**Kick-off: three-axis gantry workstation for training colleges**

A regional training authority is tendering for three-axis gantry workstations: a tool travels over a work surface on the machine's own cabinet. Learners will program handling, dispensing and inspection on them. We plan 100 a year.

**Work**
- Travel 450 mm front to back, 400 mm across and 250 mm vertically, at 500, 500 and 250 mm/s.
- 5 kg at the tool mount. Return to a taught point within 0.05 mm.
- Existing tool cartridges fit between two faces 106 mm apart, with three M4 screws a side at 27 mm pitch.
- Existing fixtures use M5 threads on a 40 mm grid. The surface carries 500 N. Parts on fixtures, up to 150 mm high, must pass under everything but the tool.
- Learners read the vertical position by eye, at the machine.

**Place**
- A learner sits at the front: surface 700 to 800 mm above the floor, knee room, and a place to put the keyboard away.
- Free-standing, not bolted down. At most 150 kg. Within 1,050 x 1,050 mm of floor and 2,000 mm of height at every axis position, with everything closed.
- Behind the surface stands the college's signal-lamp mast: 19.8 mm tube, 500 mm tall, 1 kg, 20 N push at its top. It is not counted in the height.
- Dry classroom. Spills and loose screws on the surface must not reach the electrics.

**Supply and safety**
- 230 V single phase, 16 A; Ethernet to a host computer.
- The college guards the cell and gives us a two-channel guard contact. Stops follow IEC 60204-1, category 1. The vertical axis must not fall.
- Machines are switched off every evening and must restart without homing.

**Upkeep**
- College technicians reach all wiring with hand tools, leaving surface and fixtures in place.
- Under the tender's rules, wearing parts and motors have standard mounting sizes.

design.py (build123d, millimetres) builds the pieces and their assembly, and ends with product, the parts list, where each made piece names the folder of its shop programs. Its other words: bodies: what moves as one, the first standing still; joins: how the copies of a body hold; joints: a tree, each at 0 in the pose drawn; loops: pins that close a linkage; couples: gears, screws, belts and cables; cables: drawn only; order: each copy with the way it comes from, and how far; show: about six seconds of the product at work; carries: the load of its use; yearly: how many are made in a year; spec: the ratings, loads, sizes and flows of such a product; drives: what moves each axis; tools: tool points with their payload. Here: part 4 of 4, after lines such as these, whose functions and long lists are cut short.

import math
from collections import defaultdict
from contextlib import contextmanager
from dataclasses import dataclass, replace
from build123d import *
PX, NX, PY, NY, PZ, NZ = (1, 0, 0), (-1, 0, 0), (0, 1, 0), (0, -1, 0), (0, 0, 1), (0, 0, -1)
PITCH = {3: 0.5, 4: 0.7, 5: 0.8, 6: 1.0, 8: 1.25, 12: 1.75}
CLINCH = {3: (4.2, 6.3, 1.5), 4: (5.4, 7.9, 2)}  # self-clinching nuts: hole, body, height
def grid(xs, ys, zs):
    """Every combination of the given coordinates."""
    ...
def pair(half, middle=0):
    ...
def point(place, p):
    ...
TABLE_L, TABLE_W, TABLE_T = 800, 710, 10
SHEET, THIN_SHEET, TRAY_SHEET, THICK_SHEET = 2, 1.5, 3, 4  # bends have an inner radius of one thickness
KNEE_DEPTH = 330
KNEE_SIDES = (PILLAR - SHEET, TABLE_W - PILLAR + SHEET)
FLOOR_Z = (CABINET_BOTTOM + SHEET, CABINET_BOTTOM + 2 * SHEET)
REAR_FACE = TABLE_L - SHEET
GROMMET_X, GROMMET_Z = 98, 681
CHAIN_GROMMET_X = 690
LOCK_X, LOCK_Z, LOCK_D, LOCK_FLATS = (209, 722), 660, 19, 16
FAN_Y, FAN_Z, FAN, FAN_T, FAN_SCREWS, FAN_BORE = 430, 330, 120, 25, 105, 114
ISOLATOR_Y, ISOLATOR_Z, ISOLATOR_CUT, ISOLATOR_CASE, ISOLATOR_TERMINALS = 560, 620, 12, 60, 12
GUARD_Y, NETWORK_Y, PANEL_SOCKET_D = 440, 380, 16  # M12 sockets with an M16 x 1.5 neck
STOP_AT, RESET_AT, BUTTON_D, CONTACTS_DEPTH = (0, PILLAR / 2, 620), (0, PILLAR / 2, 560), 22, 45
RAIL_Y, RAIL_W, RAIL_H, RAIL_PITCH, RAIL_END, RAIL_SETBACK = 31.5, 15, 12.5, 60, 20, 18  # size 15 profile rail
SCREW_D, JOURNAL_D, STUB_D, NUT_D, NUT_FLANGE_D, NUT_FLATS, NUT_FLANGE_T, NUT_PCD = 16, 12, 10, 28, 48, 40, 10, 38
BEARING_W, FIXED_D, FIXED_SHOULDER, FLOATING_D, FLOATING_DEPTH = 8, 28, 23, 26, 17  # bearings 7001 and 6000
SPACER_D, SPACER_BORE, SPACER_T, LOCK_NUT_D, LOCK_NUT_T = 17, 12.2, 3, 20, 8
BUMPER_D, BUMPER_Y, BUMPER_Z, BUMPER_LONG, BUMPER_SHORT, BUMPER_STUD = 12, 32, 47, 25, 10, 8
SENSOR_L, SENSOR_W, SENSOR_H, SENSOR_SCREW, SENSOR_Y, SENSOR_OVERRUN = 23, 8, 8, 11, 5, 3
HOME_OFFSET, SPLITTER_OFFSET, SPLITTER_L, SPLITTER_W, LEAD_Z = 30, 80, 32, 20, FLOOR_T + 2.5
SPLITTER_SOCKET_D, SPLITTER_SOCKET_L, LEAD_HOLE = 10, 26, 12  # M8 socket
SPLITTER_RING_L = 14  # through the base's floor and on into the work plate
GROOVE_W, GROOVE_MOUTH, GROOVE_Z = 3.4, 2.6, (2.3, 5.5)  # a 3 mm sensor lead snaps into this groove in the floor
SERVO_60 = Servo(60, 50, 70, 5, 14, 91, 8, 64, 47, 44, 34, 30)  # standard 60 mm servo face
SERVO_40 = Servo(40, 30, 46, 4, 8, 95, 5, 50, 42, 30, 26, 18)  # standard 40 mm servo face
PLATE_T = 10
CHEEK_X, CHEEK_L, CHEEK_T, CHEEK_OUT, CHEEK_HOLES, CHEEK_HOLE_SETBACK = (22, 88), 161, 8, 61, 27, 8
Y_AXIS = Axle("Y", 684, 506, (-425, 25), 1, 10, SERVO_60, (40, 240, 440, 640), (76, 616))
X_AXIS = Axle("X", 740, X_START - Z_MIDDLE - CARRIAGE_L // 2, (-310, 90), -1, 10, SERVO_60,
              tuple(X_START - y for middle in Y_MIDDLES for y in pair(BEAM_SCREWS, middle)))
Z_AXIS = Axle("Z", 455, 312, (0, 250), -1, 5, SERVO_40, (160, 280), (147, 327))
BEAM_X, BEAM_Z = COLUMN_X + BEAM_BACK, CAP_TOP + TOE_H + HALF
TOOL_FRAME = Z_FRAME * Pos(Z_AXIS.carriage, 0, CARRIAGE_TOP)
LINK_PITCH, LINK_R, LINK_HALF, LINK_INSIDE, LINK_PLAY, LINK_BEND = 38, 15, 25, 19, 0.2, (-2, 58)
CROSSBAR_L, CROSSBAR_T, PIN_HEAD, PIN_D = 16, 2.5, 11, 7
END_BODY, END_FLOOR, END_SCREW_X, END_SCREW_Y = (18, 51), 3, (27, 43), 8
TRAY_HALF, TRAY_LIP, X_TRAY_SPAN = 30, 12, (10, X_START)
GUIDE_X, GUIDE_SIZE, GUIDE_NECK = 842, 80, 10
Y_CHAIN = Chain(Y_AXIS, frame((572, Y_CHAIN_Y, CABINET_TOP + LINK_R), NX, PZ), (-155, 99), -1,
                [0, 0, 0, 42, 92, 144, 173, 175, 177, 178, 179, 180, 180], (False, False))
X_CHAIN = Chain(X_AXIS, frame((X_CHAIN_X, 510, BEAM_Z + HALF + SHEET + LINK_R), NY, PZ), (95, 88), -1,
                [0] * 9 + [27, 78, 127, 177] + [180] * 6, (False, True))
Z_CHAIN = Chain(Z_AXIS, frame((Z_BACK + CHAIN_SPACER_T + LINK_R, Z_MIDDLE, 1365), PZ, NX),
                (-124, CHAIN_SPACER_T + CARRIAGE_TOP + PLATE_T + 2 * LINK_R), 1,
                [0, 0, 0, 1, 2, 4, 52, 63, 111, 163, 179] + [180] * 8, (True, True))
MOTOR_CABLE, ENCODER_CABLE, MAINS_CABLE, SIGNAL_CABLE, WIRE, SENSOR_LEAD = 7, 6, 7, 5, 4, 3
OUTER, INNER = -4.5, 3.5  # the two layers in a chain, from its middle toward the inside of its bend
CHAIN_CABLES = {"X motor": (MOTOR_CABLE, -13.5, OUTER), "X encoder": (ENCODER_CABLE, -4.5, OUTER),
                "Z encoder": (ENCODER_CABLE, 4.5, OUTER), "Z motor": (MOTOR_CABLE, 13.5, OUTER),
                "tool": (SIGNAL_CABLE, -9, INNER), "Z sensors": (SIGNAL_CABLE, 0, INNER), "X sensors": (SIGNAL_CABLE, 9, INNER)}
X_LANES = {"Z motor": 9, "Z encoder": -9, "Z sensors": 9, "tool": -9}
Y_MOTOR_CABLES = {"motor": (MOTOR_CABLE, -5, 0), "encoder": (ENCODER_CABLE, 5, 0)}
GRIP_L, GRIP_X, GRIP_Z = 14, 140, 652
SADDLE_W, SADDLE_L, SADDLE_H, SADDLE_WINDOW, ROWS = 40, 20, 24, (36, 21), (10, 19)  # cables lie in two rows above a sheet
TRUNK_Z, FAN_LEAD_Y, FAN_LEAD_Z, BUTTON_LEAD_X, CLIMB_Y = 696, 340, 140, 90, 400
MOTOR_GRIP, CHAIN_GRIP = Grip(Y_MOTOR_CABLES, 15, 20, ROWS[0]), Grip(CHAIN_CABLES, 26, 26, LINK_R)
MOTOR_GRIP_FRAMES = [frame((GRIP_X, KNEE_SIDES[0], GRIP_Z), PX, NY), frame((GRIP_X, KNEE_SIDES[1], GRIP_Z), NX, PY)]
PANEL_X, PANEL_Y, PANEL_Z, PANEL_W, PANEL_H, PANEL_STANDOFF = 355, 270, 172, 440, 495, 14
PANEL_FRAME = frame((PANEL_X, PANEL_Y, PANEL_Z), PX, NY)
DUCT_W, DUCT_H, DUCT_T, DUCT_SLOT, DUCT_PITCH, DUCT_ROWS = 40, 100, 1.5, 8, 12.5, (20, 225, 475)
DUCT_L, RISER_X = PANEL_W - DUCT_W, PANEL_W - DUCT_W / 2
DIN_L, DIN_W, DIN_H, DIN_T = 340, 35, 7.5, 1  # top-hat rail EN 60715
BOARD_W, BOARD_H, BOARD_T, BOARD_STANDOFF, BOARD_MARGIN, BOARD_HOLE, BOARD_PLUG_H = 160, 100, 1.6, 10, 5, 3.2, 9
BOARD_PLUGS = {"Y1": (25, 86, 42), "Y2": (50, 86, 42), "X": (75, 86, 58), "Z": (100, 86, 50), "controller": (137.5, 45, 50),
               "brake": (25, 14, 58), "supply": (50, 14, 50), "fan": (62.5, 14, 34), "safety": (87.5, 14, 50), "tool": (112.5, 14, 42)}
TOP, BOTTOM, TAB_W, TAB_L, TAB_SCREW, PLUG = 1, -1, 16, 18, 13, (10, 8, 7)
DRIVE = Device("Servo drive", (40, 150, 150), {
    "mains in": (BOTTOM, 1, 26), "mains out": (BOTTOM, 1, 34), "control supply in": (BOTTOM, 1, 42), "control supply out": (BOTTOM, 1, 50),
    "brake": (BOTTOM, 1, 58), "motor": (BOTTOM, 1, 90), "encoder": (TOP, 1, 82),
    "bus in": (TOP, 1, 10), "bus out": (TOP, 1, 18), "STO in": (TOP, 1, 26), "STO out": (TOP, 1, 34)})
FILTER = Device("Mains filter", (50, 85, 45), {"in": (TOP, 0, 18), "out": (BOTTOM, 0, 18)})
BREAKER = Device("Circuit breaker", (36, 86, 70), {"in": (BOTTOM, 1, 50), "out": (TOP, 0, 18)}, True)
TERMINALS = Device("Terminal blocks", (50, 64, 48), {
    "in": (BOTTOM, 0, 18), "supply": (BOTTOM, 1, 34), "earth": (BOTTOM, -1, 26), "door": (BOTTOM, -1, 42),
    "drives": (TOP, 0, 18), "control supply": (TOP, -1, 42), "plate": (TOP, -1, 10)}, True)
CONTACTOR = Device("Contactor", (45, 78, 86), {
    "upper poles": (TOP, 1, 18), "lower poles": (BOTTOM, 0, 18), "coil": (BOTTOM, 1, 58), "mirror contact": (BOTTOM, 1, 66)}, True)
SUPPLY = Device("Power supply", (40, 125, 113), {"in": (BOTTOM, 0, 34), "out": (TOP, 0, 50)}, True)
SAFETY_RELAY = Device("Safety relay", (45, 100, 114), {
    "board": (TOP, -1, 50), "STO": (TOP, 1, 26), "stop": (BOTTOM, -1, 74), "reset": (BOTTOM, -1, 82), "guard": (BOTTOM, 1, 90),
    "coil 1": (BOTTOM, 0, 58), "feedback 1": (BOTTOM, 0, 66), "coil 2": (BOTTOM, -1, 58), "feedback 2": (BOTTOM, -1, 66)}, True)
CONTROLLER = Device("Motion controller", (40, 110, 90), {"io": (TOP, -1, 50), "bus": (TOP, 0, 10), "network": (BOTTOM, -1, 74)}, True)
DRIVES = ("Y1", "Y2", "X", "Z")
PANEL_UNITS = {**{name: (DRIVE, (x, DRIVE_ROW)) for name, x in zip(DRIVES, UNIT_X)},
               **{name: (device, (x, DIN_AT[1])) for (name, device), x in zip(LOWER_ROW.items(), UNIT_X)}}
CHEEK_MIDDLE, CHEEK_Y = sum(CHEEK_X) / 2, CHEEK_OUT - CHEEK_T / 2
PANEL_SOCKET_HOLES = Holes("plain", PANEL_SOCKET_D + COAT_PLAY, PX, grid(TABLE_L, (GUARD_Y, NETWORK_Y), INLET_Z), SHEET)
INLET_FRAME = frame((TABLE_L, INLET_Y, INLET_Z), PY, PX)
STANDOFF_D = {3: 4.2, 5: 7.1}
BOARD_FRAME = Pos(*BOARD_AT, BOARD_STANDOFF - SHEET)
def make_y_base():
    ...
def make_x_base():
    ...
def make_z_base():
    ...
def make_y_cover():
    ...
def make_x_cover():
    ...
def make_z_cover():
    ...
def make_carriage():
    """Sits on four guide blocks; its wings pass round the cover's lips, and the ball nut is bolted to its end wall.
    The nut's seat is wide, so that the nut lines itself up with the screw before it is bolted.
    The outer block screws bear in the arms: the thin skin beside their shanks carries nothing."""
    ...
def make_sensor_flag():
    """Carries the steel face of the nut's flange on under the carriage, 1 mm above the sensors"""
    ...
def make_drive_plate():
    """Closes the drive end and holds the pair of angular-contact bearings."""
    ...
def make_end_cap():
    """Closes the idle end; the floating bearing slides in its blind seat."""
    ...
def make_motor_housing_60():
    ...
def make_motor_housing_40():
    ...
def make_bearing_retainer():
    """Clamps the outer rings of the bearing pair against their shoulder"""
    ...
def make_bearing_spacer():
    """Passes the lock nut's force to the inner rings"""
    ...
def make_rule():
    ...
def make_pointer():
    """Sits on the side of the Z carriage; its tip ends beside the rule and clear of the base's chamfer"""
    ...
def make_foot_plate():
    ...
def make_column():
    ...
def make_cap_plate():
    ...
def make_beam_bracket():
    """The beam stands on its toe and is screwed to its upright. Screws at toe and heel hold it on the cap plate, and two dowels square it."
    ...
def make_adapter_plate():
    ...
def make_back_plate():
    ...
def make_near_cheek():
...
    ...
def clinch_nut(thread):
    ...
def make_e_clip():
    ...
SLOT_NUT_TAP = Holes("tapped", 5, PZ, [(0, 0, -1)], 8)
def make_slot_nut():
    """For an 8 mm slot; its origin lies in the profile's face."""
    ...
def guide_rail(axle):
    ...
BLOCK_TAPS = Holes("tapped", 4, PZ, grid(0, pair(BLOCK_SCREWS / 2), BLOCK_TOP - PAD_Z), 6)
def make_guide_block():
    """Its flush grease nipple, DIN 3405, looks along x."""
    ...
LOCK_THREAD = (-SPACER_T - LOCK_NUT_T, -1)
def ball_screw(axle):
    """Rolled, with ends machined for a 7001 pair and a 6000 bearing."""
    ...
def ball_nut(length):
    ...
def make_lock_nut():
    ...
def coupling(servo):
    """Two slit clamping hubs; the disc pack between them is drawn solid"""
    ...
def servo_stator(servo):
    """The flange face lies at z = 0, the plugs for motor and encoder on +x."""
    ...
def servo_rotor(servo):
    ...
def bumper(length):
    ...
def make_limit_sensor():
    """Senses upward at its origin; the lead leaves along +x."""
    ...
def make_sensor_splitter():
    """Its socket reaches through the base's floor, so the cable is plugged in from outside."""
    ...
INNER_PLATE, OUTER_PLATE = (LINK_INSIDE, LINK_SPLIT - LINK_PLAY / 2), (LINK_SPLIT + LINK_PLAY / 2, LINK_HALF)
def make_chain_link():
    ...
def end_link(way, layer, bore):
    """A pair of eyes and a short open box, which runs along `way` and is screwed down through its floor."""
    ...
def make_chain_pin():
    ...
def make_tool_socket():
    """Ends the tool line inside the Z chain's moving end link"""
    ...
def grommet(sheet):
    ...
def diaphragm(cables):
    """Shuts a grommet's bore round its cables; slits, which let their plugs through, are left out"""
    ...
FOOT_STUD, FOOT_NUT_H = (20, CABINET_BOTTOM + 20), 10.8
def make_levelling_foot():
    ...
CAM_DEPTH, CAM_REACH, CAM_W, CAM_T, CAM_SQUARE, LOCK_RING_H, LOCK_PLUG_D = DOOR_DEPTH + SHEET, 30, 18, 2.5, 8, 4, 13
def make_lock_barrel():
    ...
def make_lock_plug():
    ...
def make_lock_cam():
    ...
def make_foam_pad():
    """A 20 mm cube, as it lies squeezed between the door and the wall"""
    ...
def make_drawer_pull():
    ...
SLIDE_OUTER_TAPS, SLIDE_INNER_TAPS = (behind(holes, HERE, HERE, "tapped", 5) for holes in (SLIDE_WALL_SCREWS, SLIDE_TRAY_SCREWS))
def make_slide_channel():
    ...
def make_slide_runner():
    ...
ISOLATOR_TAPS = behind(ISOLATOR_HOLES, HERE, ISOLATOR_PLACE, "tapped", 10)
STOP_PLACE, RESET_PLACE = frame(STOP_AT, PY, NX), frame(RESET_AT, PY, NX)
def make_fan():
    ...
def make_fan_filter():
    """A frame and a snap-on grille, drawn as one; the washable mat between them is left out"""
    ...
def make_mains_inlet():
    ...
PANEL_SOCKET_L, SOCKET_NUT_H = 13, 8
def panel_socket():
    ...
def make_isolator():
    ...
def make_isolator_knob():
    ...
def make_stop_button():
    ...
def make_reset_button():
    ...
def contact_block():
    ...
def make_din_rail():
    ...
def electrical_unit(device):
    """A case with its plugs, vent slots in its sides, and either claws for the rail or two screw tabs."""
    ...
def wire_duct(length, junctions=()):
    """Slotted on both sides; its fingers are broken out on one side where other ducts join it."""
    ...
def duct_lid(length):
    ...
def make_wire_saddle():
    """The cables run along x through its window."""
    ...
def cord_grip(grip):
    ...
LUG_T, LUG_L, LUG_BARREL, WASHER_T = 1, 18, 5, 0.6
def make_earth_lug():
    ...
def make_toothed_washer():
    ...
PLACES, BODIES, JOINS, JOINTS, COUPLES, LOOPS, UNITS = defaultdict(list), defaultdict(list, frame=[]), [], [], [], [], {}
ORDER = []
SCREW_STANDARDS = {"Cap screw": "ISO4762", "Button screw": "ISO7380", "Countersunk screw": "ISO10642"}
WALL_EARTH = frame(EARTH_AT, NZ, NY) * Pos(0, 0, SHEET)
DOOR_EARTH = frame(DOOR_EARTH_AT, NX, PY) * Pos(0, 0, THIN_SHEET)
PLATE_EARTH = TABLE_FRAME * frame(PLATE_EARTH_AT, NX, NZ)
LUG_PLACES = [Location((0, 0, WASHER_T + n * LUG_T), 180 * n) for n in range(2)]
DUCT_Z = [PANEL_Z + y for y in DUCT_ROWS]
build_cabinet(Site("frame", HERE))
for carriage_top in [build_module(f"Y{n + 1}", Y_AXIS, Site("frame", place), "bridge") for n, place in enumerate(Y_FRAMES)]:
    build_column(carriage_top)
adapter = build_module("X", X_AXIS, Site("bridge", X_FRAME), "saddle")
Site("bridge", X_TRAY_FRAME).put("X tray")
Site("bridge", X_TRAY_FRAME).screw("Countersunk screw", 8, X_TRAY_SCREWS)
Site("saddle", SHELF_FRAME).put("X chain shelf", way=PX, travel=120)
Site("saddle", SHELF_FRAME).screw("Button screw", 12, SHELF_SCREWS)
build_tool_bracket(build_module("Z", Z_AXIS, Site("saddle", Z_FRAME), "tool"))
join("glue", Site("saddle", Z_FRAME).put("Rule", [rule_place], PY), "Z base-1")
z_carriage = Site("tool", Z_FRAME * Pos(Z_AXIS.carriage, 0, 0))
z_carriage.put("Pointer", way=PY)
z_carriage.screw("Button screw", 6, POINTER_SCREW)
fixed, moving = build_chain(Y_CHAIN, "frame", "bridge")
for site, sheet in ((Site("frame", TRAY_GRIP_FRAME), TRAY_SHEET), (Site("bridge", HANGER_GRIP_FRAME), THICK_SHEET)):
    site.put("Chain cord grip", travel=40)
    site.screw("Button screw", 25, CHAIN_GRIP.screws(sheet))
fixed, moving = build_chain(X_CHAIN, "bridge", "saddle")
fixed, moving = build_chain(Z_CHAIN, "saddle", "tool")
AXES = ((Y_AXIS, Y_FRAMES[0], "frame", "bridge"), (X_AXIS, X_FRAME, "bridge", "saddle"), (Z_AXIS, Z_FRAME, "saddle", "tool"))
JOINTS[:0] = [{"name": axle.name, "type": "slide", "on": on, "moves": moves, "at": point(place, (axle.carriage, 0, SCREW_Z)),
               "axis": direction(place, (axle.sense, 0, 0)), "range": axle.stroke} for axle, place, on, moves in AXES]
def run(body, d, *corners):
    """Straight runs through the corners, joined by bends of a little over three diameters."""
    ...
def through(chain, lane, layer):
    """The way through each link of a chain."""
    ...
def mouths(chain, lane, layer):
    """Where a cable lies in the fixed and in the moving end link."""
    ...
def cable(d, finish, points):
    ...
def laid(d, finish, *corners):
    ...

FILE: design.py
def to_duct(unit, name, lane=0):
    """The corners from a plug on the panel into the duct that it faces, `lane` above that duct's middle."""
    if unit == "board":
        x, y, z = BOARD_PLUGS[name]
        end, tip = TOP if y > BOARD_H / 2 else BOTTOM, point(BOARD_FRAME, (x, y, BOARD_T + BOARD_PLUG_H))
        corners = [tip, (*tip[:2], z)]
    else:
        device, (x, y) = PANEL_UNITS[unit]
        end, slot, z = device.plugs[name]
        corners = [(x + slot * DUCT_PITCH, y + end * (device.size[1] / 2 + PLUG[1]), z)]
    x, y, z = corners[-1]
    row = min((row for row in DUCT_ROWS if (row - y) * end > 0), key=lambda row: abs(row - y))
    return [point(PANEL_FRAME, corner) for corner in (*corners, (x, row + lane, z))]


def ducted(d, finish, start, end, lane=0):
    """From plug to plug on the panel; from one duct to another it takes the riser."""
    out, back = to_duct(*start, lane), to_duct(*end, lane)
    riser = [(PANEL_X + RISER_X, *corners[-1][1:]) for corners in (out, back)] * (out[-1][2] != back[-1][2])
    return laid(d, finish, *out, *riser, *reversed(back))


def to_floor(unit, name, row=0):
    """Straight down through the lowest duct: the corners, and the last of them, on the floor."""
    plug, (x, y, _) = to_duct(unit, name)
    return plug, (x, y, FLOOR_Z[1] + ROWS[row])


def to_knee_wall(unit, name, row, lane=0, drift=0):
    """Out of a duct's front end; on its way it may drift toward the panel, to pass another cable."""
    *_, (_, y, z) = corners = to_duct(unit, name, lane)
    return [*corners, (KNEE_DEPTH + ROWS[row], y + drift, z)]

def panel_cables():
    chained = lambda d, finish, name: [ducted(d, finish, (later, f"{name} out"), (earlier, f"{name} in")) for earlier, later in zip(DRIVES, DRIVES[1:])]
    return [
        ducted(MAINS_CABLE, "grey", ("breaker", "out"), ("filter", "in")),
        ducted(MAINS_CABLE, "grey", ("filter", "out"), ("terminals", "in")),
        ducted(MAINS_CABLE, "grey", ("terminals", "supply"), ("supply", "in")),
        ducted(MAINS_CABLE, "grey", ("terminals", "drives"), ("contactor 1", "upper poles")),
        ducted(MAINS_CABLE, "grey", ("contactor 1", "lower poles"), ("contactor 2", "lower poles")),
        ducted(MAINS_CABLE, "grey", ("contactor 2", "upper poles"), ("Z", "mains in")), *chained(MAINS_CABLE, "grey", "mains"),
        ducted(SIGNAL_CABLE, "grey", ("terminals", "control supply"), ("Z", "control supply in"), -8), *chained(SIGNAL_CABLE, "grey", "control supply"),
        ducted(SIGNAL_CABLE, "yellow", ("safety", "STO"), ("Z", "STO in")), *chained(SIGNAL_CABLE, "yellow", "STO"),
        ducted(WIRE, "orange", ("controller", "bus"), ("Z", "bus in")), *chained(WIRE, "orange", "bus"),
        *(ducted(WIRE, "blue", ("safety", f"{own} {n}"), (f"contactor {n}", other), lane)
          for n, lane in ((1, -8), (2, 0)) for own, other in (("coil", "coil"), ("feedback", "mirror contact"))),
        ducted(WIRE, "red", ("supply", "out"), ("board", "supply")),
        ducted(MAINS_CABLE, "blue", ("board", "safety"), ("safety", "board")),
        ducted(MAINS_CABLE, "blue", ("board", "controller"), ("controller", "io")),
        ducted(WIRE, "blue", ("board", "brake"), ("Z", "brake"))]


def cabinet_cables():
    """From the panel to what sits in the cabinet's walls, through the saddles."""
    barrel = lambda face, n=0: point(face * LUG_PLACES[n], (0, LUG_L, LUG_BARREL / 2))
    first_lug, second_lug, door_lug, plate_lug = barrel(WALL_EARTH), barrel(WALL_EARTH, 1), barrel(DOOR_EARTH), barrel(PLATE_EARTH)
    inlet, earth_pin = (point(INLET_FRAME, (x, 0, -25)) for x in (0, 9))
    switch_in, switch_out = grid(REAR_FACE - ROWS[1], pair(ISOLATOR_TERMINALS, ISOLATOR_Y), ISOLATOR_Z - ISOLATOR_CASE / 2)
    plug, (x, y, z) = to_floor("breaker", "in")
    cables = [laid(MAINS_CABLE, "grey", inlet, (740, *inlet[1:]), (*switch_in[:2], 300), switch_in),
              laid(MAINS_CABLE, "grey", switch_out, (*switch_out[:2], z), (x, switch_out[1], z), (x, y, z), plug),
              laid(WIRE, "green", earth_pin, (735, *earth_pin[1:]), (735, earth_pin[1], first_lug[2]), (735, *first_lug[1:]), first_lug)]
    plug, (x, y, z) = to_floor("terminals", "earth", 1)
    cables.append(laid(WIRE, "green", plug, (x, y, z), (x, *second_lug[1:]), second_lug))
    plug, (x, y, z) = to_floor("terminals", "door")  # its slack lets the door be lifted off and stood aside
    cables.append(cable(WIRE, "green", run("frame", WIRE, plug, (x, y, z), (x, 80, z), (door_lug[0], 80, z), (door_lug[0], 80, 300), (door_lug[0], 60, 300))
                        + run("door", WIRE, (door_lug[0], 30, 300), (*door_lug[:2], 300), door_lug)))
    *_, (x, y, _) = corners = to_knee_wall("terminals", "plate", 0)
    z, turn = GRIP_Z + 14, plate_lug[1] + 22
    cables.append(laid(WIRE, "green", *corners, (x, y, z), (x, turn, z), (x, turn, plate_lug[2]), plate_lug))
    for finish, start, (_, socket_y, socket_z) in zip(("yellow", "orange"), (("safety", "guard"), ("controller", "network")), PANEL_SOCKET_HOLES.at):
        plug, (x, y, z) = to_floor(*start)
        cables.append(laid(SIGNAL_CABLE, finish, plug, (x, y, z), (x, socket_y, z), (x, socket_y, socket_z), (TABLE_L - PANEL_SOCKET_L, socket_y, socket_z)))
    for row, (name, place) in enumerate((("stop", STOP_PLACE), ("reset", RESET_PLACE))):
        *_, (x, _, z) = corners = to_knee_wall("safety", name, row)
        y, end = KNEE_SIDES[0] - ROWS[row], point(place, (0, 0, -CONTACTS_DEPTH))
        cables.append(laid(SIGNAL_CABLE, "yellow", *corners, (x, y, z), (BUTTON_LEAD_X, y, z), (BUTTON_LEAD_X, y, end[2]), (BUTTON_LEAD_X, *end[1:]), end))
    *_, (_, y, z) = corners = to_duct("board", "fan")
    x = REAR_FACE - ROWS[0]
    cables.append(laid(WIRE, "blue", *corners, (x, y, z), (x, y, FAN_LEAD_Z), (x, FAN_LEAD_Y, FAN_LEAD_Z), (x, FAN_LEAD_Y, FAN_Z), (x, FAN_Y - FAN / 2, FAN_Z)))
    return cables


def module_cables():
    """The three sensor leads inside each module. The long one, from the idle end, is snapped into the floor's groove."""
    leads, sunk = [], GROOVE_Z[0] + GROOVE_W / 2
    for name, axle in zip(DRIVES, (Y_AXIS, Y_AXIS, X_AXIS, Z_AXIS)):
        base = UNITS[name]["base"]
        for x, y, tail in axle.sensors:
            start, end = x + tail * (SENSOR_L - SENSOR_W / 2), axle.splitter - tail * SPLITTER_L / 2
            corners = [(end, y, LEAD_Z)] if tail > 0 else [(start - 4, y, LEAD_Z), (start - 14, 0, LEAD_Z), (start - 24, 0, sunk),
                                                           (end + 14, 0, sunk), (end + 4, 0, LEAD_Z), (end, 0, LEAD_Z)]
            leads.append(cable(SENSOR_LEAD, "black", run(base.body, SENSOR_LEAD, *(point(base.place, p) for p in ((start, y, LEAD_Z), *corners)))))
    return leads


def y_cables():
    """Along the knee wall to the splitters, and through a cord grip and a front grommet to each motor."""
    cables = []
    for name, wall, out, grip in zip(("Y1", "Y2"), (0, TABLE_W), (-1, 1), MOTOR_GRIP_FRAMES):
        plugs, far = UNITS[name]["plugs"], name == "Y2"
        for kind, outside in (("motor", 34), ("encoder", 24)):
            d, lane, _ = Y_MOTOR_CABLES[kind]
            _, inside, high = point(grip, (0, lane, MOTOR_GRIP.axis_z))
            if kind == "motor":
                *_, (x, y, z) = corners = to_knee_wall(name, kind, 0, -9 * far)
                corners += [(x, CLIMB_Y, z), (x, CLIMB_Y, high)] if far else [(x, y, high)]
            else:
                *_, (x, _, _) = corners = to_knee_wall(name, kind, 1, high - DUCT_Z[2], 14 * far)
            end, y, z = plugs[kind], wall + out * outside, GROMMET_Z + lane
            cables.append(laid(d, "black", *corners, (x, inside, high), (GROMMET_X, inside, high), (GROMMET_X, wall - out * 35, z), (GROMMET_X, y, z), (end[0], y, end[2]), end))
        *_, (x, _, z) = corners = to_knee_wall("board", name, 1, 0 if far else -8)
        end = plugs["sensors"]
        cables.append(laid(SIGNAL_CABLE, "black", *corners, (x, end[1], z), (*end[:2], z), end))
    return cables


# Each chain cable's plug on the panel, its lane in that duct, and its height above the panel in the riser
TRUNK = {"X motor": ("X", "motor", -9, 66), "X encoder": ("X", "encoder", 3, 74), "Z encoder": ("Z", "encoder", -4, 82), "Z motor": ("Z", "motor", 0, 90),
         "tool": ("board", "tool", 0, 42), "Z sensors": ("board", "Z", 0, 50), "X sensors": ("board", "X", 0, 58)}


def to_bridge(name):
    """Up the riser, along the rear wall, out through the far grommet and through the Y chain; with it, the corners on to below the cable guide."""
    (d, lane, layer), (*plug, duct_lane, height) = CHAIN_CABLES[name], TRUNK[name]
    fixed_mouth, moving_mouth = mouths(Y_CHAIN, lane, layer)
    corners, (_, y, z) = to_duct(*plug, duct_lane), fixed_mouth
    wall, riser, x, entry = REAR_FACE - ROWS[layer == OUTER], PANEL_Y - height, CHAIN_GROMMET_X + layer, GROMMET_Z + lane
    corners += [(wall, riser, corners[-1][2]), (wall, riser, TRUNK_Z + lane), (wall, 600, TRUNK_Z + lane), (x, 670, entry), (x, y, entry), (x, y, z), fixed_mouth]
    return run("frame", d, *corners) + through(Y_CHAIN, lane, layer), [moving_mouth, (GUIDE_X + layer, *moving_mouth[1:])]


def to_saddle(name):
    """On up the far column and through the X chain; with it, the place in the moving end link."""
    (d, _, layer), (points, corners) = CHAIN_CABLES[name], to_bridge(name)
    fixed_mouth, moving_mouth = mouths(X_CHAIN, X_LANES[name], layer)
    x, _, z = fixed_mouth
    above = z + TRAY_LIP
    corners += [(*corners[-1][:2], above), (x, corners[-1][1], above), (x, 610, z), fixed_mouth]
    return points + run("bridge", d, *corners) + through(X_CHAIN, X_LANES[name], layer), moving_mouth


def chain_cables():
    """To the X and Z motors and splitters, and to the tool socket."""
    cables = []
    for kind, rise in (("motor", 0), ("encoder", 27), ("sensors", 0)):
        name, end = f"X {kind}", UNITS["X"]["plugs"][kind]
        (points, corners), d = to_bridge(name), CHAIN_CABLES[name][0]
        x, y, _ = corners[-1]
        cables.append(cable(d, "black", points + run("bridge", d, *corners, (x, y, BEAM_Z + rise), (x, *end[1:]), end)))
    for kind, turn in (("motor", 560), ("encoder", 570), ("sensors", 530)):
        name, end = f"Z {kind}", UNITS["Z"]["plugs"][kind]
        (points, (x, y, z)), d = to_saddle(name), CHAIN_CABLES[name][0]
        corners = [(x, turn, end[2]), (x, *end[1:])] if kind == "sensors" else [(x, turn, z + 70), (end[0], turn, end[2])]
        cables.append(cable(d, "black", points + run("saddle", d, (x, y, z), (x, turn, z), *corners, end)))
    points, (x, y, z) = to_saddle("tool")
    start, _ = mouths(Z_CHAIN, END_SCREW_Y, INNER)
    socket = point(Z_CHAIN.moving_end, (END_BODY[0] + 5, -END_SCREW_Y, -INNER))
    cables.append(cable(SIGNAL_CABLE, "black", points + run("saddle", SIGNAL_CABLE, (x, y, z), (x, start[1], z), (*start[:2], z), start)
                        + through(Z_CHAIN, END_SCREW_Y, INNER) + [["tool", socket, NZ]]))
    return cables


WORK_CYCLE = [((0, 0, 140), 0.7), ((-360, -220, 140), 1.5), ((-360, -220, 0), 0.7), ((-360, -220, 140), 0.7), ((0, 0, 140), 1.5), ((0, 0, 0), 0.7)]
SHOW_STEP = 12


def show():
    steps, start = [], (0, 0, 0)
    for goal, seconds in WORK_CYCLE:
        count = math.ceil(max(abs(b - a) for a, b in zip(start, goal)) / SHOW_STEP)
        for n in range(1, count + 1):
            move = {}
            for chain, a, b in zip((Y_CHAIN, X_CHAIN, Z_CHAIN), start, goal):
                if a != b:
                    move[chain.axle.name] = stroke = a + (b - a) * n / count
                    turned = zip(chain.bends(stroke), chain.bends())
                    move |= {f"{chain.axle.name} chain {k + 1}": round(now - rest, 4) for k, (now, rest) in enumerate(turned)}
            steps.append({"move": move, "seconds": seconds / count, "steady": True})
        start = goal
    return steps


def placed(piece, shape):
    return [place * shape for place in PLACES[piece]]


if __name__ == "__main__":
    assembly = Compound(children=[
        *placed("Near wall", make_near_wall()),  # Near wall
        *placed("Top pad", make_top_pad()),  # Top pad
        *placed("Foot pad", make_foot_pad()),  # Foot pad
        *placed("Cabinet floor", make_cabinet_floor()),  # Cabinet floor
        *placed("Far wall", make_far_wall()),  # Far wall
        *placed("Panel standoff", ring(5, STANDOFF_D[5], PANEL_STANDOFF)),  # Panel standoff
        *placed("Clinch nut M4", clinch_nut(4)),  # Clinch nut M4
        *placed("Earth stud", ring(0, 5, 12)),  # Earth stud
        *placed("Knee wall", make_knee_wall()),  # Knee wall
        *placed("Panel rail", make_panel_rail()),  # Panel rail
        *placed("Cabinet roof", make_cabinet_roof()),  # Cabinet roof
        *placed("Service cover", make_service_cover()),  # Service cover
        *placed("Rear wall", make_rear_wall()),  # Rear wall
        *placed("Clinch nut M3", clinch_nut(3)),  # Clinch nut M3
        *placed("Front rail", make_front_rail()),  # Front rail
        *placed("Levelling foot", make_levelling_foot()),  # Levelling foot
        *placed("Foot nut", hex_nut(12, 18, FOOT_NUT_H)),  # Foot nut
        *placed("Toothed washer", make_toothed_washer()),  # Toothed washer
        *placed("Earth lug", make_earth_lug()),  # Earth lug
        *placed("Earth nut", hex_nut(5, 8, 4.7)),  # Earth nut
        *placed("Motor cord grip", cord_grip(MOTOR_GRIP)),  # Motor cord grip
        *placed("Grommet", grommet(SHEET)),  # Grommet
        *placed("Motor diaphragm", diaphragm(Y_MOTOR_CABLES)),  # Motor diaphragm
        *placed("Chain diaphragm", diaphragm(CHAIN_CABLES)),  # Chain diaphragm
        *placed("Wire saddle", make_wire_saddle()),  # Wire saddle
        *placed("Slide channel", make_slide_channel()),  # Slide channel
        *placed("Slide runner", make_slide_runner()),  # Slide runner
        *placed("Drawer front", make_drawer_front()),  # Drawer front
        *placed("Drawer tray", make_drawer_tray()),  # Drawer tray
        *placed("Drawer pull", make_drawer_pull()),  # Drawer pull
        *placed("Electrical panel", make_electrical_panel()),  # Electrical panel
        *placed("Board standoff", ring(3, STANDOFF_D[3], BOARD_STANDOFF)),  # Board standoff
        *placed("Interface board", make_interface_board()),  # Interface board
        *placed("DIN rail", make_din_rail()),  # DIN rail
        *placed("Servo drive", electrical_unit(DRIVE)),  # Servo drive
        *placed("Motion controller", electrical_unit(CONTROLLER)),  # Motion controller
        *placed("Mains filter", electrical_unit(FILTER)),  # Mains filter
        *placed("Circuit breaker", electrical_unit(BREAKER)),  # Circuit breaker
        *placed("Terminal blocks", electrical_unit(TERMINALS)),  # Terminal blocks
        *placed("Contactor", electrical_unit(CONTACTOR)),  # Contactor
        *placed("Safety relay", electrical_unit(SAFETY_RELAY)),  # Safety relay
        *placed("Power supply", electrical_unit(SUPPLY)),  # Power supply
        *placed("Wire duct", wire_duct(DUCT_L)),  # Wire duct
        *placed("Wire duct lid", duct_lid(DUCT_L)),  # Wire duct lid
        *placed("Riser duct", wire_duct(PANEL_H, [y - PANEL_H / 2 for y in DUCT_ROWS])),  # Riser duct
        *placed("Riser duct lid", duct_lid(PANEL_H)),  # Riser duct lid
        *placed("Fan", make_fan()),  # Fan
        *placed("Fan filter", make_fan_filter()),  # Fan filter
        *placed("Nylon-insert nut", make_nylon_insert_nut()),  # Nylon-insert nut
        *placed("Guard socket", panel_socket()),  # Guard socket
        *placed("Network socket", panel_socket()),  # Network socket
        *placed("Socket nut", hex_nut(PANEL_SOCKET_D, 24, SOCKET_NUT_H)),  # Socket nut
        *placed("Mains inlet", make_mains_inlet()),  # Mains inlet
        *placed("Isolator", make_isolator()),  # Isolator
        *placed("Isolator knob", make_isolator_knob()),  # Isolator knob
        *placed("Stop button", make_stop_button()),  # Stop button
        *placed("Stop contacts", contact_block()),  # Stop contacts
        *placed("Reset button", make_reset_button()),  # Reset button
        *placed("Reset contacts", contact_block()),  # Reset contacts
        *placed("Door", make_door()),  # Door
        *placed("Door hook", make_door_hook()),  # Door hook
        *placed("Foam pad", make_foam_pad()),  # Foam pad
        *placed("Lock barrel", make_lock_barrel()),  # Lock barrel
        *placed("Lock plug", make_lock_plug()),  # Lock plug
        *placed("Lock nut ring", hex_nut(LOCK_D, 22, LOCK_RING_H)),  # Lock nut ring
        *placed("Lock cam", make_lock_cam()),  # Lock cam
        *placed("Work plate", make_work_plate()),  # Work plate
        *placed("Post arm", make_post_arm()),  # Post arm
        *placed("Post", make_post()),  # Post
        *placed("Y tray", make_y_tray()),  # Y tray
        *placed("Y base", make_y_base()),  # Y base
        *placed("Dowel 3x8", dowel(3, 8)),  # Dowel 3x8
        *placed("Y rail", guide_rail(Y_AXIS)),  # Y rail
        *placed("Guide block", make_guide_block()),  # Guide block
        *placed("Limit sensor", make_limit_sensor()),  # Limit sensor
        *placed("Sensor splitter", make_sensor_splitter()),  # Sensor splitter
        *placed("Splitter ring", ring(SPLITTER_SOCKET_D, LEAD_HOLE, SPLITTER_RING_L)),  # Splitter ring
        *placed("Y ball screw", ball_screw(Y_AXIS)),  # Y ball screw
        *placed("Ball nut lead 10", ball_nut(57)),  # Ball nut lead 10
        *placed("Carriage", make_carriage()),  # Carriage
        *placed("Dowel 4x10", dowel(4, 10)),  # Dowel 4x10
        *placed("Dowel 4x14", dowel(4, 14)),  # Dowel 4x14
        *placed("Sensor flag", make_sensor_flag()),  # Sensor flag
        *placed("Drive plate", make_drive_plate()),  # Drive plate
        *placed("7001 outer ring", ring(17.2, FIXED_D, BEARING_W)),  # 7001 outer ring
        *placed("7001 inner ring", ring(JOURNAL_D, 17.1, BEARING_W)),  # 7001 inner ring
        *placed("Bearing retainer", make_bearing_retainer()),  # Bearing retainer
        *placed("Long bumper", bumper(BUMPER_LONG)),  # Long bumper
        *placed("Bearing spacer", make_bearing_spacer()),  # Bearing spacer
        *placed("Screw lock nut", make_lock_nut()),  # Screw lock nut
        *placed("Motor housing 60", make_motor_housing_60()),  # Motor housing 60
        *placed("6000 outer ring", ring(15.2, FLOATING_D, BEARING_W)),  # 6000 outer ring
        *placed("6000 inner ring", ring(STUB_D, 15.1, BEARING_W)),  # 6000 inner ring
        *placed("E-clip", make_e_clip()),  # E-clip
        *placed("End cap", make_end_cap()),  # End cap
        *placed("Short bumper", bumper(BUMPER_SHORT)),  # Short bumper
        *placed("Coupling 14x10", coupling(SERVO_60)),  # Coupling 14x10
        *placed("Servo 60 stator", servo_stator(SERVO_60)),  # Servo 60 stator
        *placed("Servo 60 rotor", servo_rotor(SERVO_60)),  # Servo 60 rotor
        *placed("Y cover", make_y_cover()),  # Y cover
        *placed("Column", make_column()),  # Column
        *placed("Foot plate", make_foot_plate()),  # Foot plate
        *placed("Cap plate", make_cap_plate()),  # Cap plate
        *placed("Beam bracket", make_beam_bracket()),  # Beam bracket
        *placed("Slot nut", make_slot_nut()),  # Slot nut
        *placed("Y chain hanger", make_y_chain_hanger()),  # Y chain hanger
        *placed("Cable guide", make_cable_guide()),  # Cable guide
        *placed("Guide grommet", grommet(THICK_SHEET)),  # Guide grommet
        *placed("X base", make_x_base()),  # X base
        *placed("X rail", guide_rail(X_AXIS)),  # X rail
        *placed("X ball screw", ball_screw(X_AXIS)),  # X ball screw
        *placed("X cover", make_x_cover()),  # X cover
        *placed("Adapter plate", make_adapter_plate()),  # Adapter plate
        *placed("X tray", make_x_tray()),  # X tray
        *placed("X chain shelf", make_x_chain_shelf()),  # X chain shelf
        *placed("Z base", make_z_base()),  # Z base
        *placed("Z rail", guide_rail(Z_AXIS)),  # Z rail
        *placed("Z ball screw", ball_screw(Z_AXIS)),  # Z ball screw
        *placed("Ball nut lead 5", ball_nut(50)),  # Ball nut lead 5
        *placed("Motor housing 40", make_motor_housing_40()),  # Motor housing 40
        *placed("Coupling 8x10", coupling(SERVO_40)),  # Coupling 8x10
        *placed("Servo 40 stator", servo_stator(SERVO_40)),  # Servo 40 stator
        *placed("Servo 40 rotor", servo_rotor(SERVO_40)),  # Servo 40 rotor
        *placed("Z cover", make_z_cover()),  # Z cover
        *placed("Back plate", make_back_plate()),  # Back plate
        *placed("Near cheek", make_near_cheek()),  # Near cheek
        *placed("Far cheek", make_far_cheek()),  # Far cheek
        *placed("Riser", make_riser()),  # Riser
        *placed("Tool floor", make_tool_floor()),  # Tool floor
        *placed("Rule", make_rule()),  # Rule
        *placed("Pointer", make_pointer()),  # Pointer
        *placed("Chain fixed end", end_link(-1, OUTER_PLATE, PIN_HEAD)),  # Chain fixed end
        *placed("Chain link", make_chain_link()),  # Chain link
        *placed("Chain moving end", end_link(1, INNER_PLATE, PIN_D + LINK_PLAY)),  # Chain moving end
        *placed("Chain pin", make_chain_pin()),  # Chain pin
        *placed("Chain cord grip", cord_grip(CHAIN_GRIP)),  # Chain cord grip
        *placed("Z chain spacer", make_z_chain_spacer()),  # Z chain spacer
        *placed("Tool socket", make_tool_socket()),  # Tool socket
        *placed("Button screw M3x6", button_screw(3, 6)),  # Button screw M3x6
        *placed("Button screw M3x8", button_screw(3, 8)),  # Button screw M3x8
        *placed("Button screw M3x20", button_screw(3, 20)),  # Button screw M3x20
        *placed("Button screw M3x25", button_screw(3, 25)),  # Button screw M3x25
        *placed("Button screw M4x6", button_screw(4, 6)),  # Button screw M4x6
        *placed("Button screw M4x8", button_screw(4, 8)),  # Button screw M4x8
        *placed("Button screw M4x10", button_screw(4, 10)),  # Button screw M4x10
        *placed("Button screw M4x12", button_screw(4, 12)),  # Button screw M4x12
        *placed("Button screw M4x14", button_screw(4, 14)),  # Button screw M4x14
        *placed("Button screw M4x40", button_screw(4, 40)),  # Button screw M4x40
        *placed("Button screw M5x10", button_screw(5, 10)),  # Button screw M5x10
        *placed("Button screw M5x12", button_screw(5, 12)),  # Button screw M5x12
        *placed("Button screw M8x16", button_screw(8, 16)),  # Button screw M8x16
        *placed("Cap screw M3x8", cap_screw(3, 8)),  # Cap screw M3x8
        *placed("Cap screw M3x12", cap_screw(3, 12)),  # Cap screw M3x12
        *placed("Cap screw M3x20", cap_screw(3, 20)),  # Cap screw M3x20
        *placed("Cap screw M4x12", cap_screw(4, 12)),  # Cap screw M4x12
        *placed("Cap screw M4x16", cap_screw(4, 16)),  # Cap screw M4x16
        *placed("Cap screw M4x20", cap_screw(4, 20)),  # Cap screw M4x20
        *placed("Cap screw M4x25", cap_screw(4, 25)),  # Cap screw M4x25
        *placed("Cap screw M4x30", cap_screw(4, 30)),  # Cap screw M4x30
        *placed("Cap screw M5x10", cap_screw(5, 10)),  # Cap screw M5x10
        *placed("Cap screw M5x14", cap_screw(5, 14)),  # Cap screw M5x14
        *placed("Cap screw M5x16", cap_screw(5, 16)),  # Cap screw M5x16
        *placed("Cap screw M5x20", cap_screw(5, 20)),  # Cap screw M5x20
        *placed("Cap screw M6x20", cap_screw(6, 20)),  # Cap screw M6x20
        *placed("Countersunk screw M3x8", countersunk_screw(3, 8)),  # Countersunk screw M3x8
        *placed("Countersunk screw M3x12", countersunk_screw(3, 12)),  # Countersunk screw M3x12
        *placed("Countersunk screw M6x16", countersunk_screw(6, 16)),  # Countersunk screw M6x16
        *placed("Countersunk screw M8x30", countersunk_screw(8, 30)),  # Countersunk screw M8x30
    ])


def made(names, material, finish, **more):
    return {name: {"folder": name.lower().replace(" ", "_"), "material": material, "finish": finish, **more} for name in names}


def bought(what, finish, grams, material=None, threads=()):
    return {"bought": what, "finish": finish, "grams": grams, **({"material": material} if material else {}), **({"threads": list(threads)} if threads else {})}


def taps(holes):
    return [{"male": False, "d": holes.size, "pitch": PITCH[holes.size], "from": p, "to": tuple(Vector(p) - Vector(holes.way) * holes.depth)} for p in holes.at]


def thread(male, d, pitch, start, end):
    return [{"male": male, "d": d, "pitch": pitch, "from": (0, 0, start), "to": (0, 0, end)}]


SILVER, SLATE, JET = "aluminium", "#2f3a3f anodised aluminium", "#1a1f23 anodised aluminium"
CASE_GREY, BLUE, BLACK = "#3a4049 paint", "#0752c2 paint", "#1b1b1d plastic"
GUIDE = "linear guide, 15 mm profile rail EGR15U with short low blocks EGH15SA, each with a grease nipple"
SCREW_10, SCREW_5 = (f"rolled ball screw 16 x {lead} C7 with flanged nut, ends machined" for lead in (10, 5))
ANGULAR = "angular-contact ball bearing 7001 AC, 12 x 28 x 8, sealed, matched for a preloaded pair"
MOTOR_400 = "AC servo motor 230 V 400 W, 1.27 N m, 3000 rpm, 60 mm flange, batteryless multi-turn absolute encoder"
MOTOR_100 = "AC servo motor 230 V 100 W, 0.32 N m, 3000 rpm, 40 mm flange, batteryless multi-turn absolute encoder, 24 V spring brake"
DRAG_CHAIN = "drag chain, pitch 38, inside 25 x 38, with dividers, end links and pivot pins"
DRAWER_SLIDE, CAM_LOCK = "ball-bearing drawer slide 300 mm, 250 mm travel, with hold-in detent and end stop", "cam lock 19 mm, quarter turn"
ISOLATOR, STOP = "rotary isolator switch, two poles, 230 V 20 A", "emergency stop button 22 mm, two break contacts, 24 V 2 A"
RESET = "blue push button 22 mm, one make contact, 24 V 2 A"
CABLE_ENTRY = "snap-in cable grommet for a 54 mm hole, with a slit rubber diaphragm"
WIRE_DUCT, RISER_DUCT = (f"slotted wiring duct 40 x 100 with lid, {length} long" for length in (DUCT_L, PANEL_H))
BLACK_SCREWS = ("Button screw M3x8", "Cap screw M3x20", "Cap screw M4x16", "Cap screw M4x20", "Cap screw M4x25", "Countersunk screw M8x30")
RAIL_GRAMS_PER_MM, SCREW_GRAMS_PER_MM = 1.25, 1.35

product = {
    "name": "Three-axis linear module gantry",
    "yearly": 100,
    "pieces": {
        **made(["Y base", "X base", "Z base", "Y cover", "X cover", "Z cover", "Column"], "aluminium 6063-T6", SILVER),
        **made(["Carriage", "Back plate", "Near cheek", "Far cheek", "Tool floor", "Riser", "Work plate", "Post arm", "Post"], "aluminium 6061-T6", SILVER),
        **made(["Drive plate", "End cap", "Motor housing 60", "Motor housing 40"], "aluminium 6061-T6", JET),
        **made(["Foot plate", "Cap plate", "Beam bracket", "Adapter plate"], "aluminium 6061-T6", SLATE),
        **made(["Bearing retainer", "Bearing spacer"], "steel C45", "blackened steel"),
        **made(["Rule", "Pointer", "X tray", "Y tray", "Y chain hanger", "Cable guide", "X chain shelf", "Z chain spacer"], "stainless steel 304", "stainless steel"),
        **made(["Near wall", "Far wall", "Knee wall", "Rear wall", "Front rail", "Cabinet floor", "Cabinet roof", "Panel rail", "Service cover"], "steel DC01", CASE_GREY),
        **made(["Top pad"], "mild steel S235", CASE_GREY, threads=taps(TOP_PAD_TAP)),
        **made(["Foot pad"], "mild steel S235", CASE_GREY, threads=taps(FOOT_PAD_TAP)),
        **made(["Door", "Door hook", "Drawer front", "Drawer tray"], "steel DC01", BLUE),
        **made(["Electrical panel", "Sensor flag"], "galvanised steel DX51D", "zinc steel"),
        **made(["Interface board"], "FR4", "green plastic"),
        **{f"{a.name} rail": bought(GUIDE, "steel", round(RAIL_GRAMS_PER_MM * (a.rail_holes[-1] - a.rail_holes[0] + 2 * RAIL_END)), "steel") for a, *_ in AXES},
        "Guide block": bought(GUIDE, "steel", 90, "steel", taps(BLOCK_TAPS)),
        **{f"{a.name} ball screw": bought(SCREW_10 if a.lead == 10 else SCREW_5, "steel", round(SCREW_GRAMS_PER_MM * a.length), "steel",
                                          thread(True, JOURNAL_D, 1, *LOCK_THREAD)) for a, *_ in AXES},
        "Ball nut lead 10": bought(SCREW_10, "steel", 230, "steel"),
        "Ball nut lead 5": bought(SCREW_5, "steel", 200, "steel"),
        "7001 outer ring": bought(ANGULAR, "steel", 15, "steel"),
        "7001 inner ring": bought(ANGULAR, "steel", 7, "steel"),
        "6000 outer ring": {"bought": "BEARING 6000"},
        "6000 inner ring": {"bought": "BEARING 6000"},
        "E-clip": {"bought": "DIN6799 8"},
        "Screw lock nut": bought("bearing lock nut M12 x 1, self-locking", "blackened steel", 10, "steel", thread(False, JOURNAL_D, 1, 0, LOCK_NUT_T)),
        "Coupling 14x10": bought("clamp disc coupling 34 x 32, bores 14 and 10, 6 N m", "aluminium", 65, "aluminium"),
        "Coupling 8x10": bought("clamp disc coupling 26 x 32, bores 8 and 10, 2 N m", "aluminium", 38, "aluminium"),
        "Servo 60 stator": bought(MOTOR_400, "#202326 paint", 900),
        "Servo 60 rotor": bought(MOTOR_400, "steel", 250),
        "Servo 40 stator": bought(MOTOR_100, "#202326 paint", 560),
        "Servo 40 rotor": bought(MOTOR_100, "steel", 80),
        "Long bumper": bought("polyurethane bumper 12 x 25 with M4 stud", "black rubber", 4, None, thread(True, 4, PITCH[4], 0, -BUMPER_STUD)),
        "Short bumper": bought("polyurethane bumper 12 x 10 with M4 stud", "black rubber", 2, None, thread(True, 4, PITCH[4], 0, -BUMPER_STUD)),
        "Limit sensor": bought("flat inductive proximity sensor 8 x 8 x 23, 24 V PNP, range 2.5 mm", "#d8a400 plastic", 6),
        "Sensor splitter": bought("moulded three-way sensor splitter 24 V with a five-pole M8 socket", BLACK, 12),
        "Splitter ring": bought(f"soft silicone rubber sleeve for a 10 mm socket in a 12 mm hole, {SPLITTER_RING_L} long", "black rubber", 0.6, "rubber"),
        "Chain link": bought(DRAG_CHAIN, BLACK, 17),
        "Chain fixed end": bought(DRAG_CHAIN, BLACK, 26),
        "Chain moving end": bought(DRAG_CHAIN, BLACK, 26),

        "Chain pin": bought(DRAG_CHAIN, "#f2c200 plastic", 0.5),
        "Tool socket": bought("M12 socket block, four poles, 24 V 2 A", BLACK, 18),
        "Slot nut": bought("slot nut M5 for 8 mm slots", "zinc steel", 10, "steel", taps(SLOT_NUT_TAP)),
        "Dowel 3x8": {"bought": "ISO2338 3x8"},
        "Dowel 4x10": {"bought": "ISO2338 4x10"},
        "Dowel 4x14": {"bought": "ISO2338 4x14"},
        "Levelling foot": bought("levelling foot 60 mm, M12 x 90", "zinc steel", 190, "steel", thread(True, 12, PITCH[12], FOOT_STUD[0] + 8, FOOT_STUD[1])),
        "Foot nut": {"bought": "ISO4032 M12"},
        "Grommet": bought(CABLE_ENTRY, "#d5d0c4 plastic", 9),
        "Motor diaphragm": bought(CABLE_ENTRY, "black rubber", 4, "rubber"),
        "Chain diaphragm": bought(CABLE_ENTRY, "black rubber", 4, "rubber"),
        "Guide grommet": bought("snap-in cable grommet for a 54 mm hole in 4 mm plate", "#d5d0c4 plastic", 10),
        "Foam pad": bought("self-adhesive EPDM foam pad 20 x 20 x 20", "black rubber", 1, "foam"),
        "Slide channel": bought(DRAWER_SLIDE, "zinc steel", 200, "steel", taps(SLIDE_OUTER_TAPS)),
        "Slide runner": bought(DRAWER_SLIDE, "zinc steel", 120, "steel", taps(SLIDE_INNER_TAPS)),
        "Drawer pull": bought("snap-in flush pull 104 x 38", "#8a8d8c plastic", 14),
        "Lock barrel": bought(CAM_LOCK, "chrome", 22, "zinc", thread(True, LOCK_D, 1, 0, -CAM_DEPTH)),
        "Lock plug": bought(CAM_LOCK, "chrome", 16, "zinc"),
        "Lock nut ring": bought(CAM_LOCK, "zinc steel", 5, "steel", thread(False, LOCK_D, 1, 0, LOCK_RING_H)),
        "Lock cam": bought(CAM_LOCK, "zinc steel", 11, "steel"),
        **{f"Clinch nut M{size}": {"bought": f"CLINCH M{size}"} for size in CLINCH},
        "Nylon-insert nut": {"bought": "ISO10511 M4"},
        "Panel standoff": {"bought": f"STANDOFF M5x{PANEL_STANDOFF}"},
        "Board standoff": {"bought": f"STANDOFF M3x{BOARD_STANDOFF}"},
        "Earth stud": {"bought": "STUD M5x12"},
        "Earth nut": {"bought": "ISO4032 M5"},
        "Earth lug": bought("earth ring terminal M5 for 2.5 mm2", "brass", 2, "brass"),
        "Toothed washer": bought("toothed lock washer DIN 6797 A 5.3", "zinc steel", 0.2, "steel"),
        "Motor cord grip": bought("split cord grip, cable clamp for two cables, with M3 brass inserts", BLACK, 8, None, taps(MOTOR_GRIP.inserts)),
        "Chain cord grip": bought("split cord grip, cable clamp for seven cables, with M3 brass inserts", BLACK, 17, None, taps(CHAIN_GRIP.inserts)),
        "Wire saddle": bought("self-adhesive wire saddle, cable clip with a 36 x 21 window", "#dcdcd6 plastic", 3),
        "Wire duct": bought(WIRE_DUCT, "#9aa0a3 plastic", 100),
        "Wire duct lid": bought(WIRE_DUCT, "#9aa0a3 plastic", 38),
        "Riser duct": bought(RISER_DUCT, "#9aa0a3 plastic", 115),
        "Riser duct lid": bought(RISER_DUCT, "#9aa0a3 plastic", 47),
        "DIN rail": bought(f"top-hat rail EN 60715, 35 x 7.5, {DIN_L} long", "zinc steel", 112, "steel"),
        "Servo drive": bought("servo drive 230 V, up to 400 W, 2.8 A rated and 10 A peak, separate control supply L1C/L2C, two-channel STO, "
                              "quick stop input, field bus, brake output", "#33383d plastic", 800),
        "Motion controller": bought("four-axis motion controller for the rail, 24 V 8 W, field bus, 16 inputs, 8 outputs", "#565c61 plastic", 350),
        "Mains filter": bought("mains filter 230 V 16 A", "zinc steel", 300),
        "Circuit breaker": bought("circuit breaker, two poles, 230 V C16 A", "#dcdcd6 plastic", 220),
        "Terminal blocks": bought("rail terminal blocks L, N and PE, 230 V 24 A, and a pair with 2 A fuses", "#9aa0a3 plastic", 90),
        "Contactor": bought("contactor 230 V 20 A with mirror contact, coil 24 V 2.4 W with suppressor", "#c9ccc9 plastic", 330),
        "Safety relay": bought("configurable safety relay 24 V 3 W, two-channel inputs for stop and guard, monitored reset, feedback loop, "
                               "instant and delayed contacts 6 A", "#e6c100 plastic", 300),
        "Power supply": bought("rail power supply 230 V to 24 V 5 A 120 W", "aluminium", 600),
        "Fan": bought("fan 120 x 25, 24 V 2.4 W", BLACK, 150),
        "Fan filter": bought("filter grille for a 120 mm fan, with a washable mat", BLACK, 45),
        "Mains inlet": bought("mains inlet IEC 60320 C20, 230 V 16 A, with earth pin", BLACK, 25),
        "Guard socket": bought("M12 panel socket, eight poles, 24 V 2 A", "nickel", 25, "brass", thread(True, PANEL_SOCKET_D, 1.5, 0, -PANEL_SOCKET_L)),
        "Network socket": bought("M12 panel socket, D-coded, for Ethernet", "nickel", 25, "brass", thread(True, PANEL_SOCKET_D, 1.5, 0, -PANEL_SOCKET_L)),
        "Socket nut": {"bought": f"ISO4035 M{PANEL_SOCKET_D}x1.5"},
        "Isolator": bought(ISOLATOR, "#55595c plastic", 110, None, taps(ISOLATOR_TAPS)),
        "Isolator knob": bought(ISOLATOR, "#c0281e plastic", 15),
        "Stop button": bought(STOP, "#c0281e plastic", 35, None, thread(True, BUTTON_D, 1, 0, -16)),
        "Stop contacts": bought(STOP, BLACK, 35, None, thread(False, BUTTON_D, 1, -SHEET, -18)),
        "Reset button": bought(RESET, "#1f5fc4 plastic", 15, None, thread(True, BUTTON_D, 1, 0, -16)),
        "Reset contacts": bought(RESET, BLACK, 25, None, thread(False, BUTTON_D, 1, -SHEET, -18)),
        **{name: {"bought": f"{standard} {name.split()[-1]}", "finish": "blackened steel" if name in BLACK_SCREWS else "zinc steel"}
           for name in PLACES for style, standard in SCREW_STANDARDS.items() if name.startswith(style)},
    },
    "bodies": dict(BODIES),
    # Dowels and bearings are push fits, shut in by shoulders and blind holes. The screws of the modules, the bridge, the tool bracket
    # and the chains go in with medium threadlocker, which is not listed as a join
    "joins": JOINS,
    "joints": JOINTS,
    "couples": COUPLES,
    "loops": LOOPS,
    # Thrust is 2 pi x torque x 0.9 / lead. Y2 follows Y1 over the field bus.
    # Ramps, that of the quick stop too, are limited to 5 m/s2 (0.5 g): the cabinet stands free, and its front feet would lift at 1 g.
    "drives": [{"joint": "Y", "by": UNITS["Y1"]["motor"], "rated": 700, "peak": 2100, "speed": 500},
               {"joint": "Y", "by": UNITS["Y2"]["motor"], "rated": 700, "peak": 2100, "speed": 500},
               {"joint": "X", "by": UNITS["X"]["motor"], "rated": 700, "peak": 2100, "speed": 500},
               {"joint": "Z", "by": UNITS["Z"]["motor"], "rated": 360, "peak": 1070, "speed": 250, "brake": True}],
    "tools": [{"on": "Near cheek-1", "at": point(TOOL_FRAME, (CHEEK_MIDDLE, 0, PLATE_T + CHEEK_L - CHEEK_HOLE_SETBACK)), "payload_kg": 5}],
    # 230 V 16 A: inlet, isolator, breaker, filter, terminal blocks; from there through both contactors to the power stages of the four
    #   drives (13 A with all at rated power), and to the power supply (0.7 A). Cables are 3 x 1.5 mm2.
    # 230 V 2 A: from the fused terminals, ahead of the contactors, to L1C/L2C of each drive (0.4 A in all). Logic, bus and encoders stay
    #   up through every stop; the absolute encoders keep the positions and the bridge's squareness with the mains off too.
    # Earth: from the inlet to the cabinet's stud and on to the terminal blocks; from these to the door, the work plate, the supply and the
    #   drives. Each motor, and with it its module, is earthed by a core of its cable.
    # 24 V 5 A: power supply to the interface board and its four fuses. F1, 1.25 A: controller (0.35 A), safety relay and both coils (0.3 A),
    #   fan (0.1 A). F2, 0.5 A: twelve sensors (0.2 A). F3, 1.25 A: tool socket (1 A). F4, 0.5 A: Z brake (0.3 A).
    # Motors: each drive feeds its motor by a screened 7 mm cable, 4 x 0.5 mm2 for three phases and earth (2.8 A rated, 10 A peak; on Z
    #   6 x 0.34 mm2, with the brake's pair), and reads its encoder by a screened 6 mm cable, 2 x 2 x 0.14 mm2. Y1 and Y2 leave by the front
    #   grommets, X by the Y chain, Z by the Y and X chains.
    # Chains: all their cables are TPE chain cable, rated for moving bends of 5 diameters. The thick ones lie in the outer layer, where the
    #   least radius is 46, or 6.6 diameters; the 5 mm ones in the inner layer, at 38. They fill 26 of the 38 mm between the side plates.
    # Brake: the Z drive's brake output pulls the board's relay, which passes 24 V from the safety relay to that drive's brake pair.
    # Sensors: two limits and a home in each module, through its splitter and a five-core cable to the board and the controller's inputs.
    #   A limit comes on at the end of the stroke and stays on up to the bumpers.
    # Stop button and guard socket: two channels each to the safety relay, for a stop of category 1. At once it cuts the tool's 24 V and
    #   opens the drives' quick stop input; they brake in 0.1 s. After 0.2 s it opens both STO channels of all drives (one six-core cable
    #   carries these and the quick stop) and the Z brake's feed. The stop button then drops both contactors too; the guard leaves them in.
    # Reset button: the relay closes again only when this is pressed and let go, with the guard shut and the stop button pulled out. The
    #   mirror contacts are in its feedback loop: after a stop or a switch-off, a welded contactor bars the reset.
    # Network socket: from the host computer to the controller.
    # Tool socket: 24 V through the safety relay, one input and one output from the board, through all three chains.
    # In the X and Z chains the cables are tied to the end links' crossbars; the ties and the cables' own plugs are left out
    "cables": y_cables() + chain_cables() + module_cables() + cabinet_cables() + panel_cables(),
    "carries": [{"on": ["Work plate-1"], "newtons": 500}, {"on": ["Tool floor-1"], "newtons": 50}],
    "order": ORDER,
    "show": show(),
    "spec": {"grams": 125000, "volts": 230, "watts": 1500, "ip": 20},
}
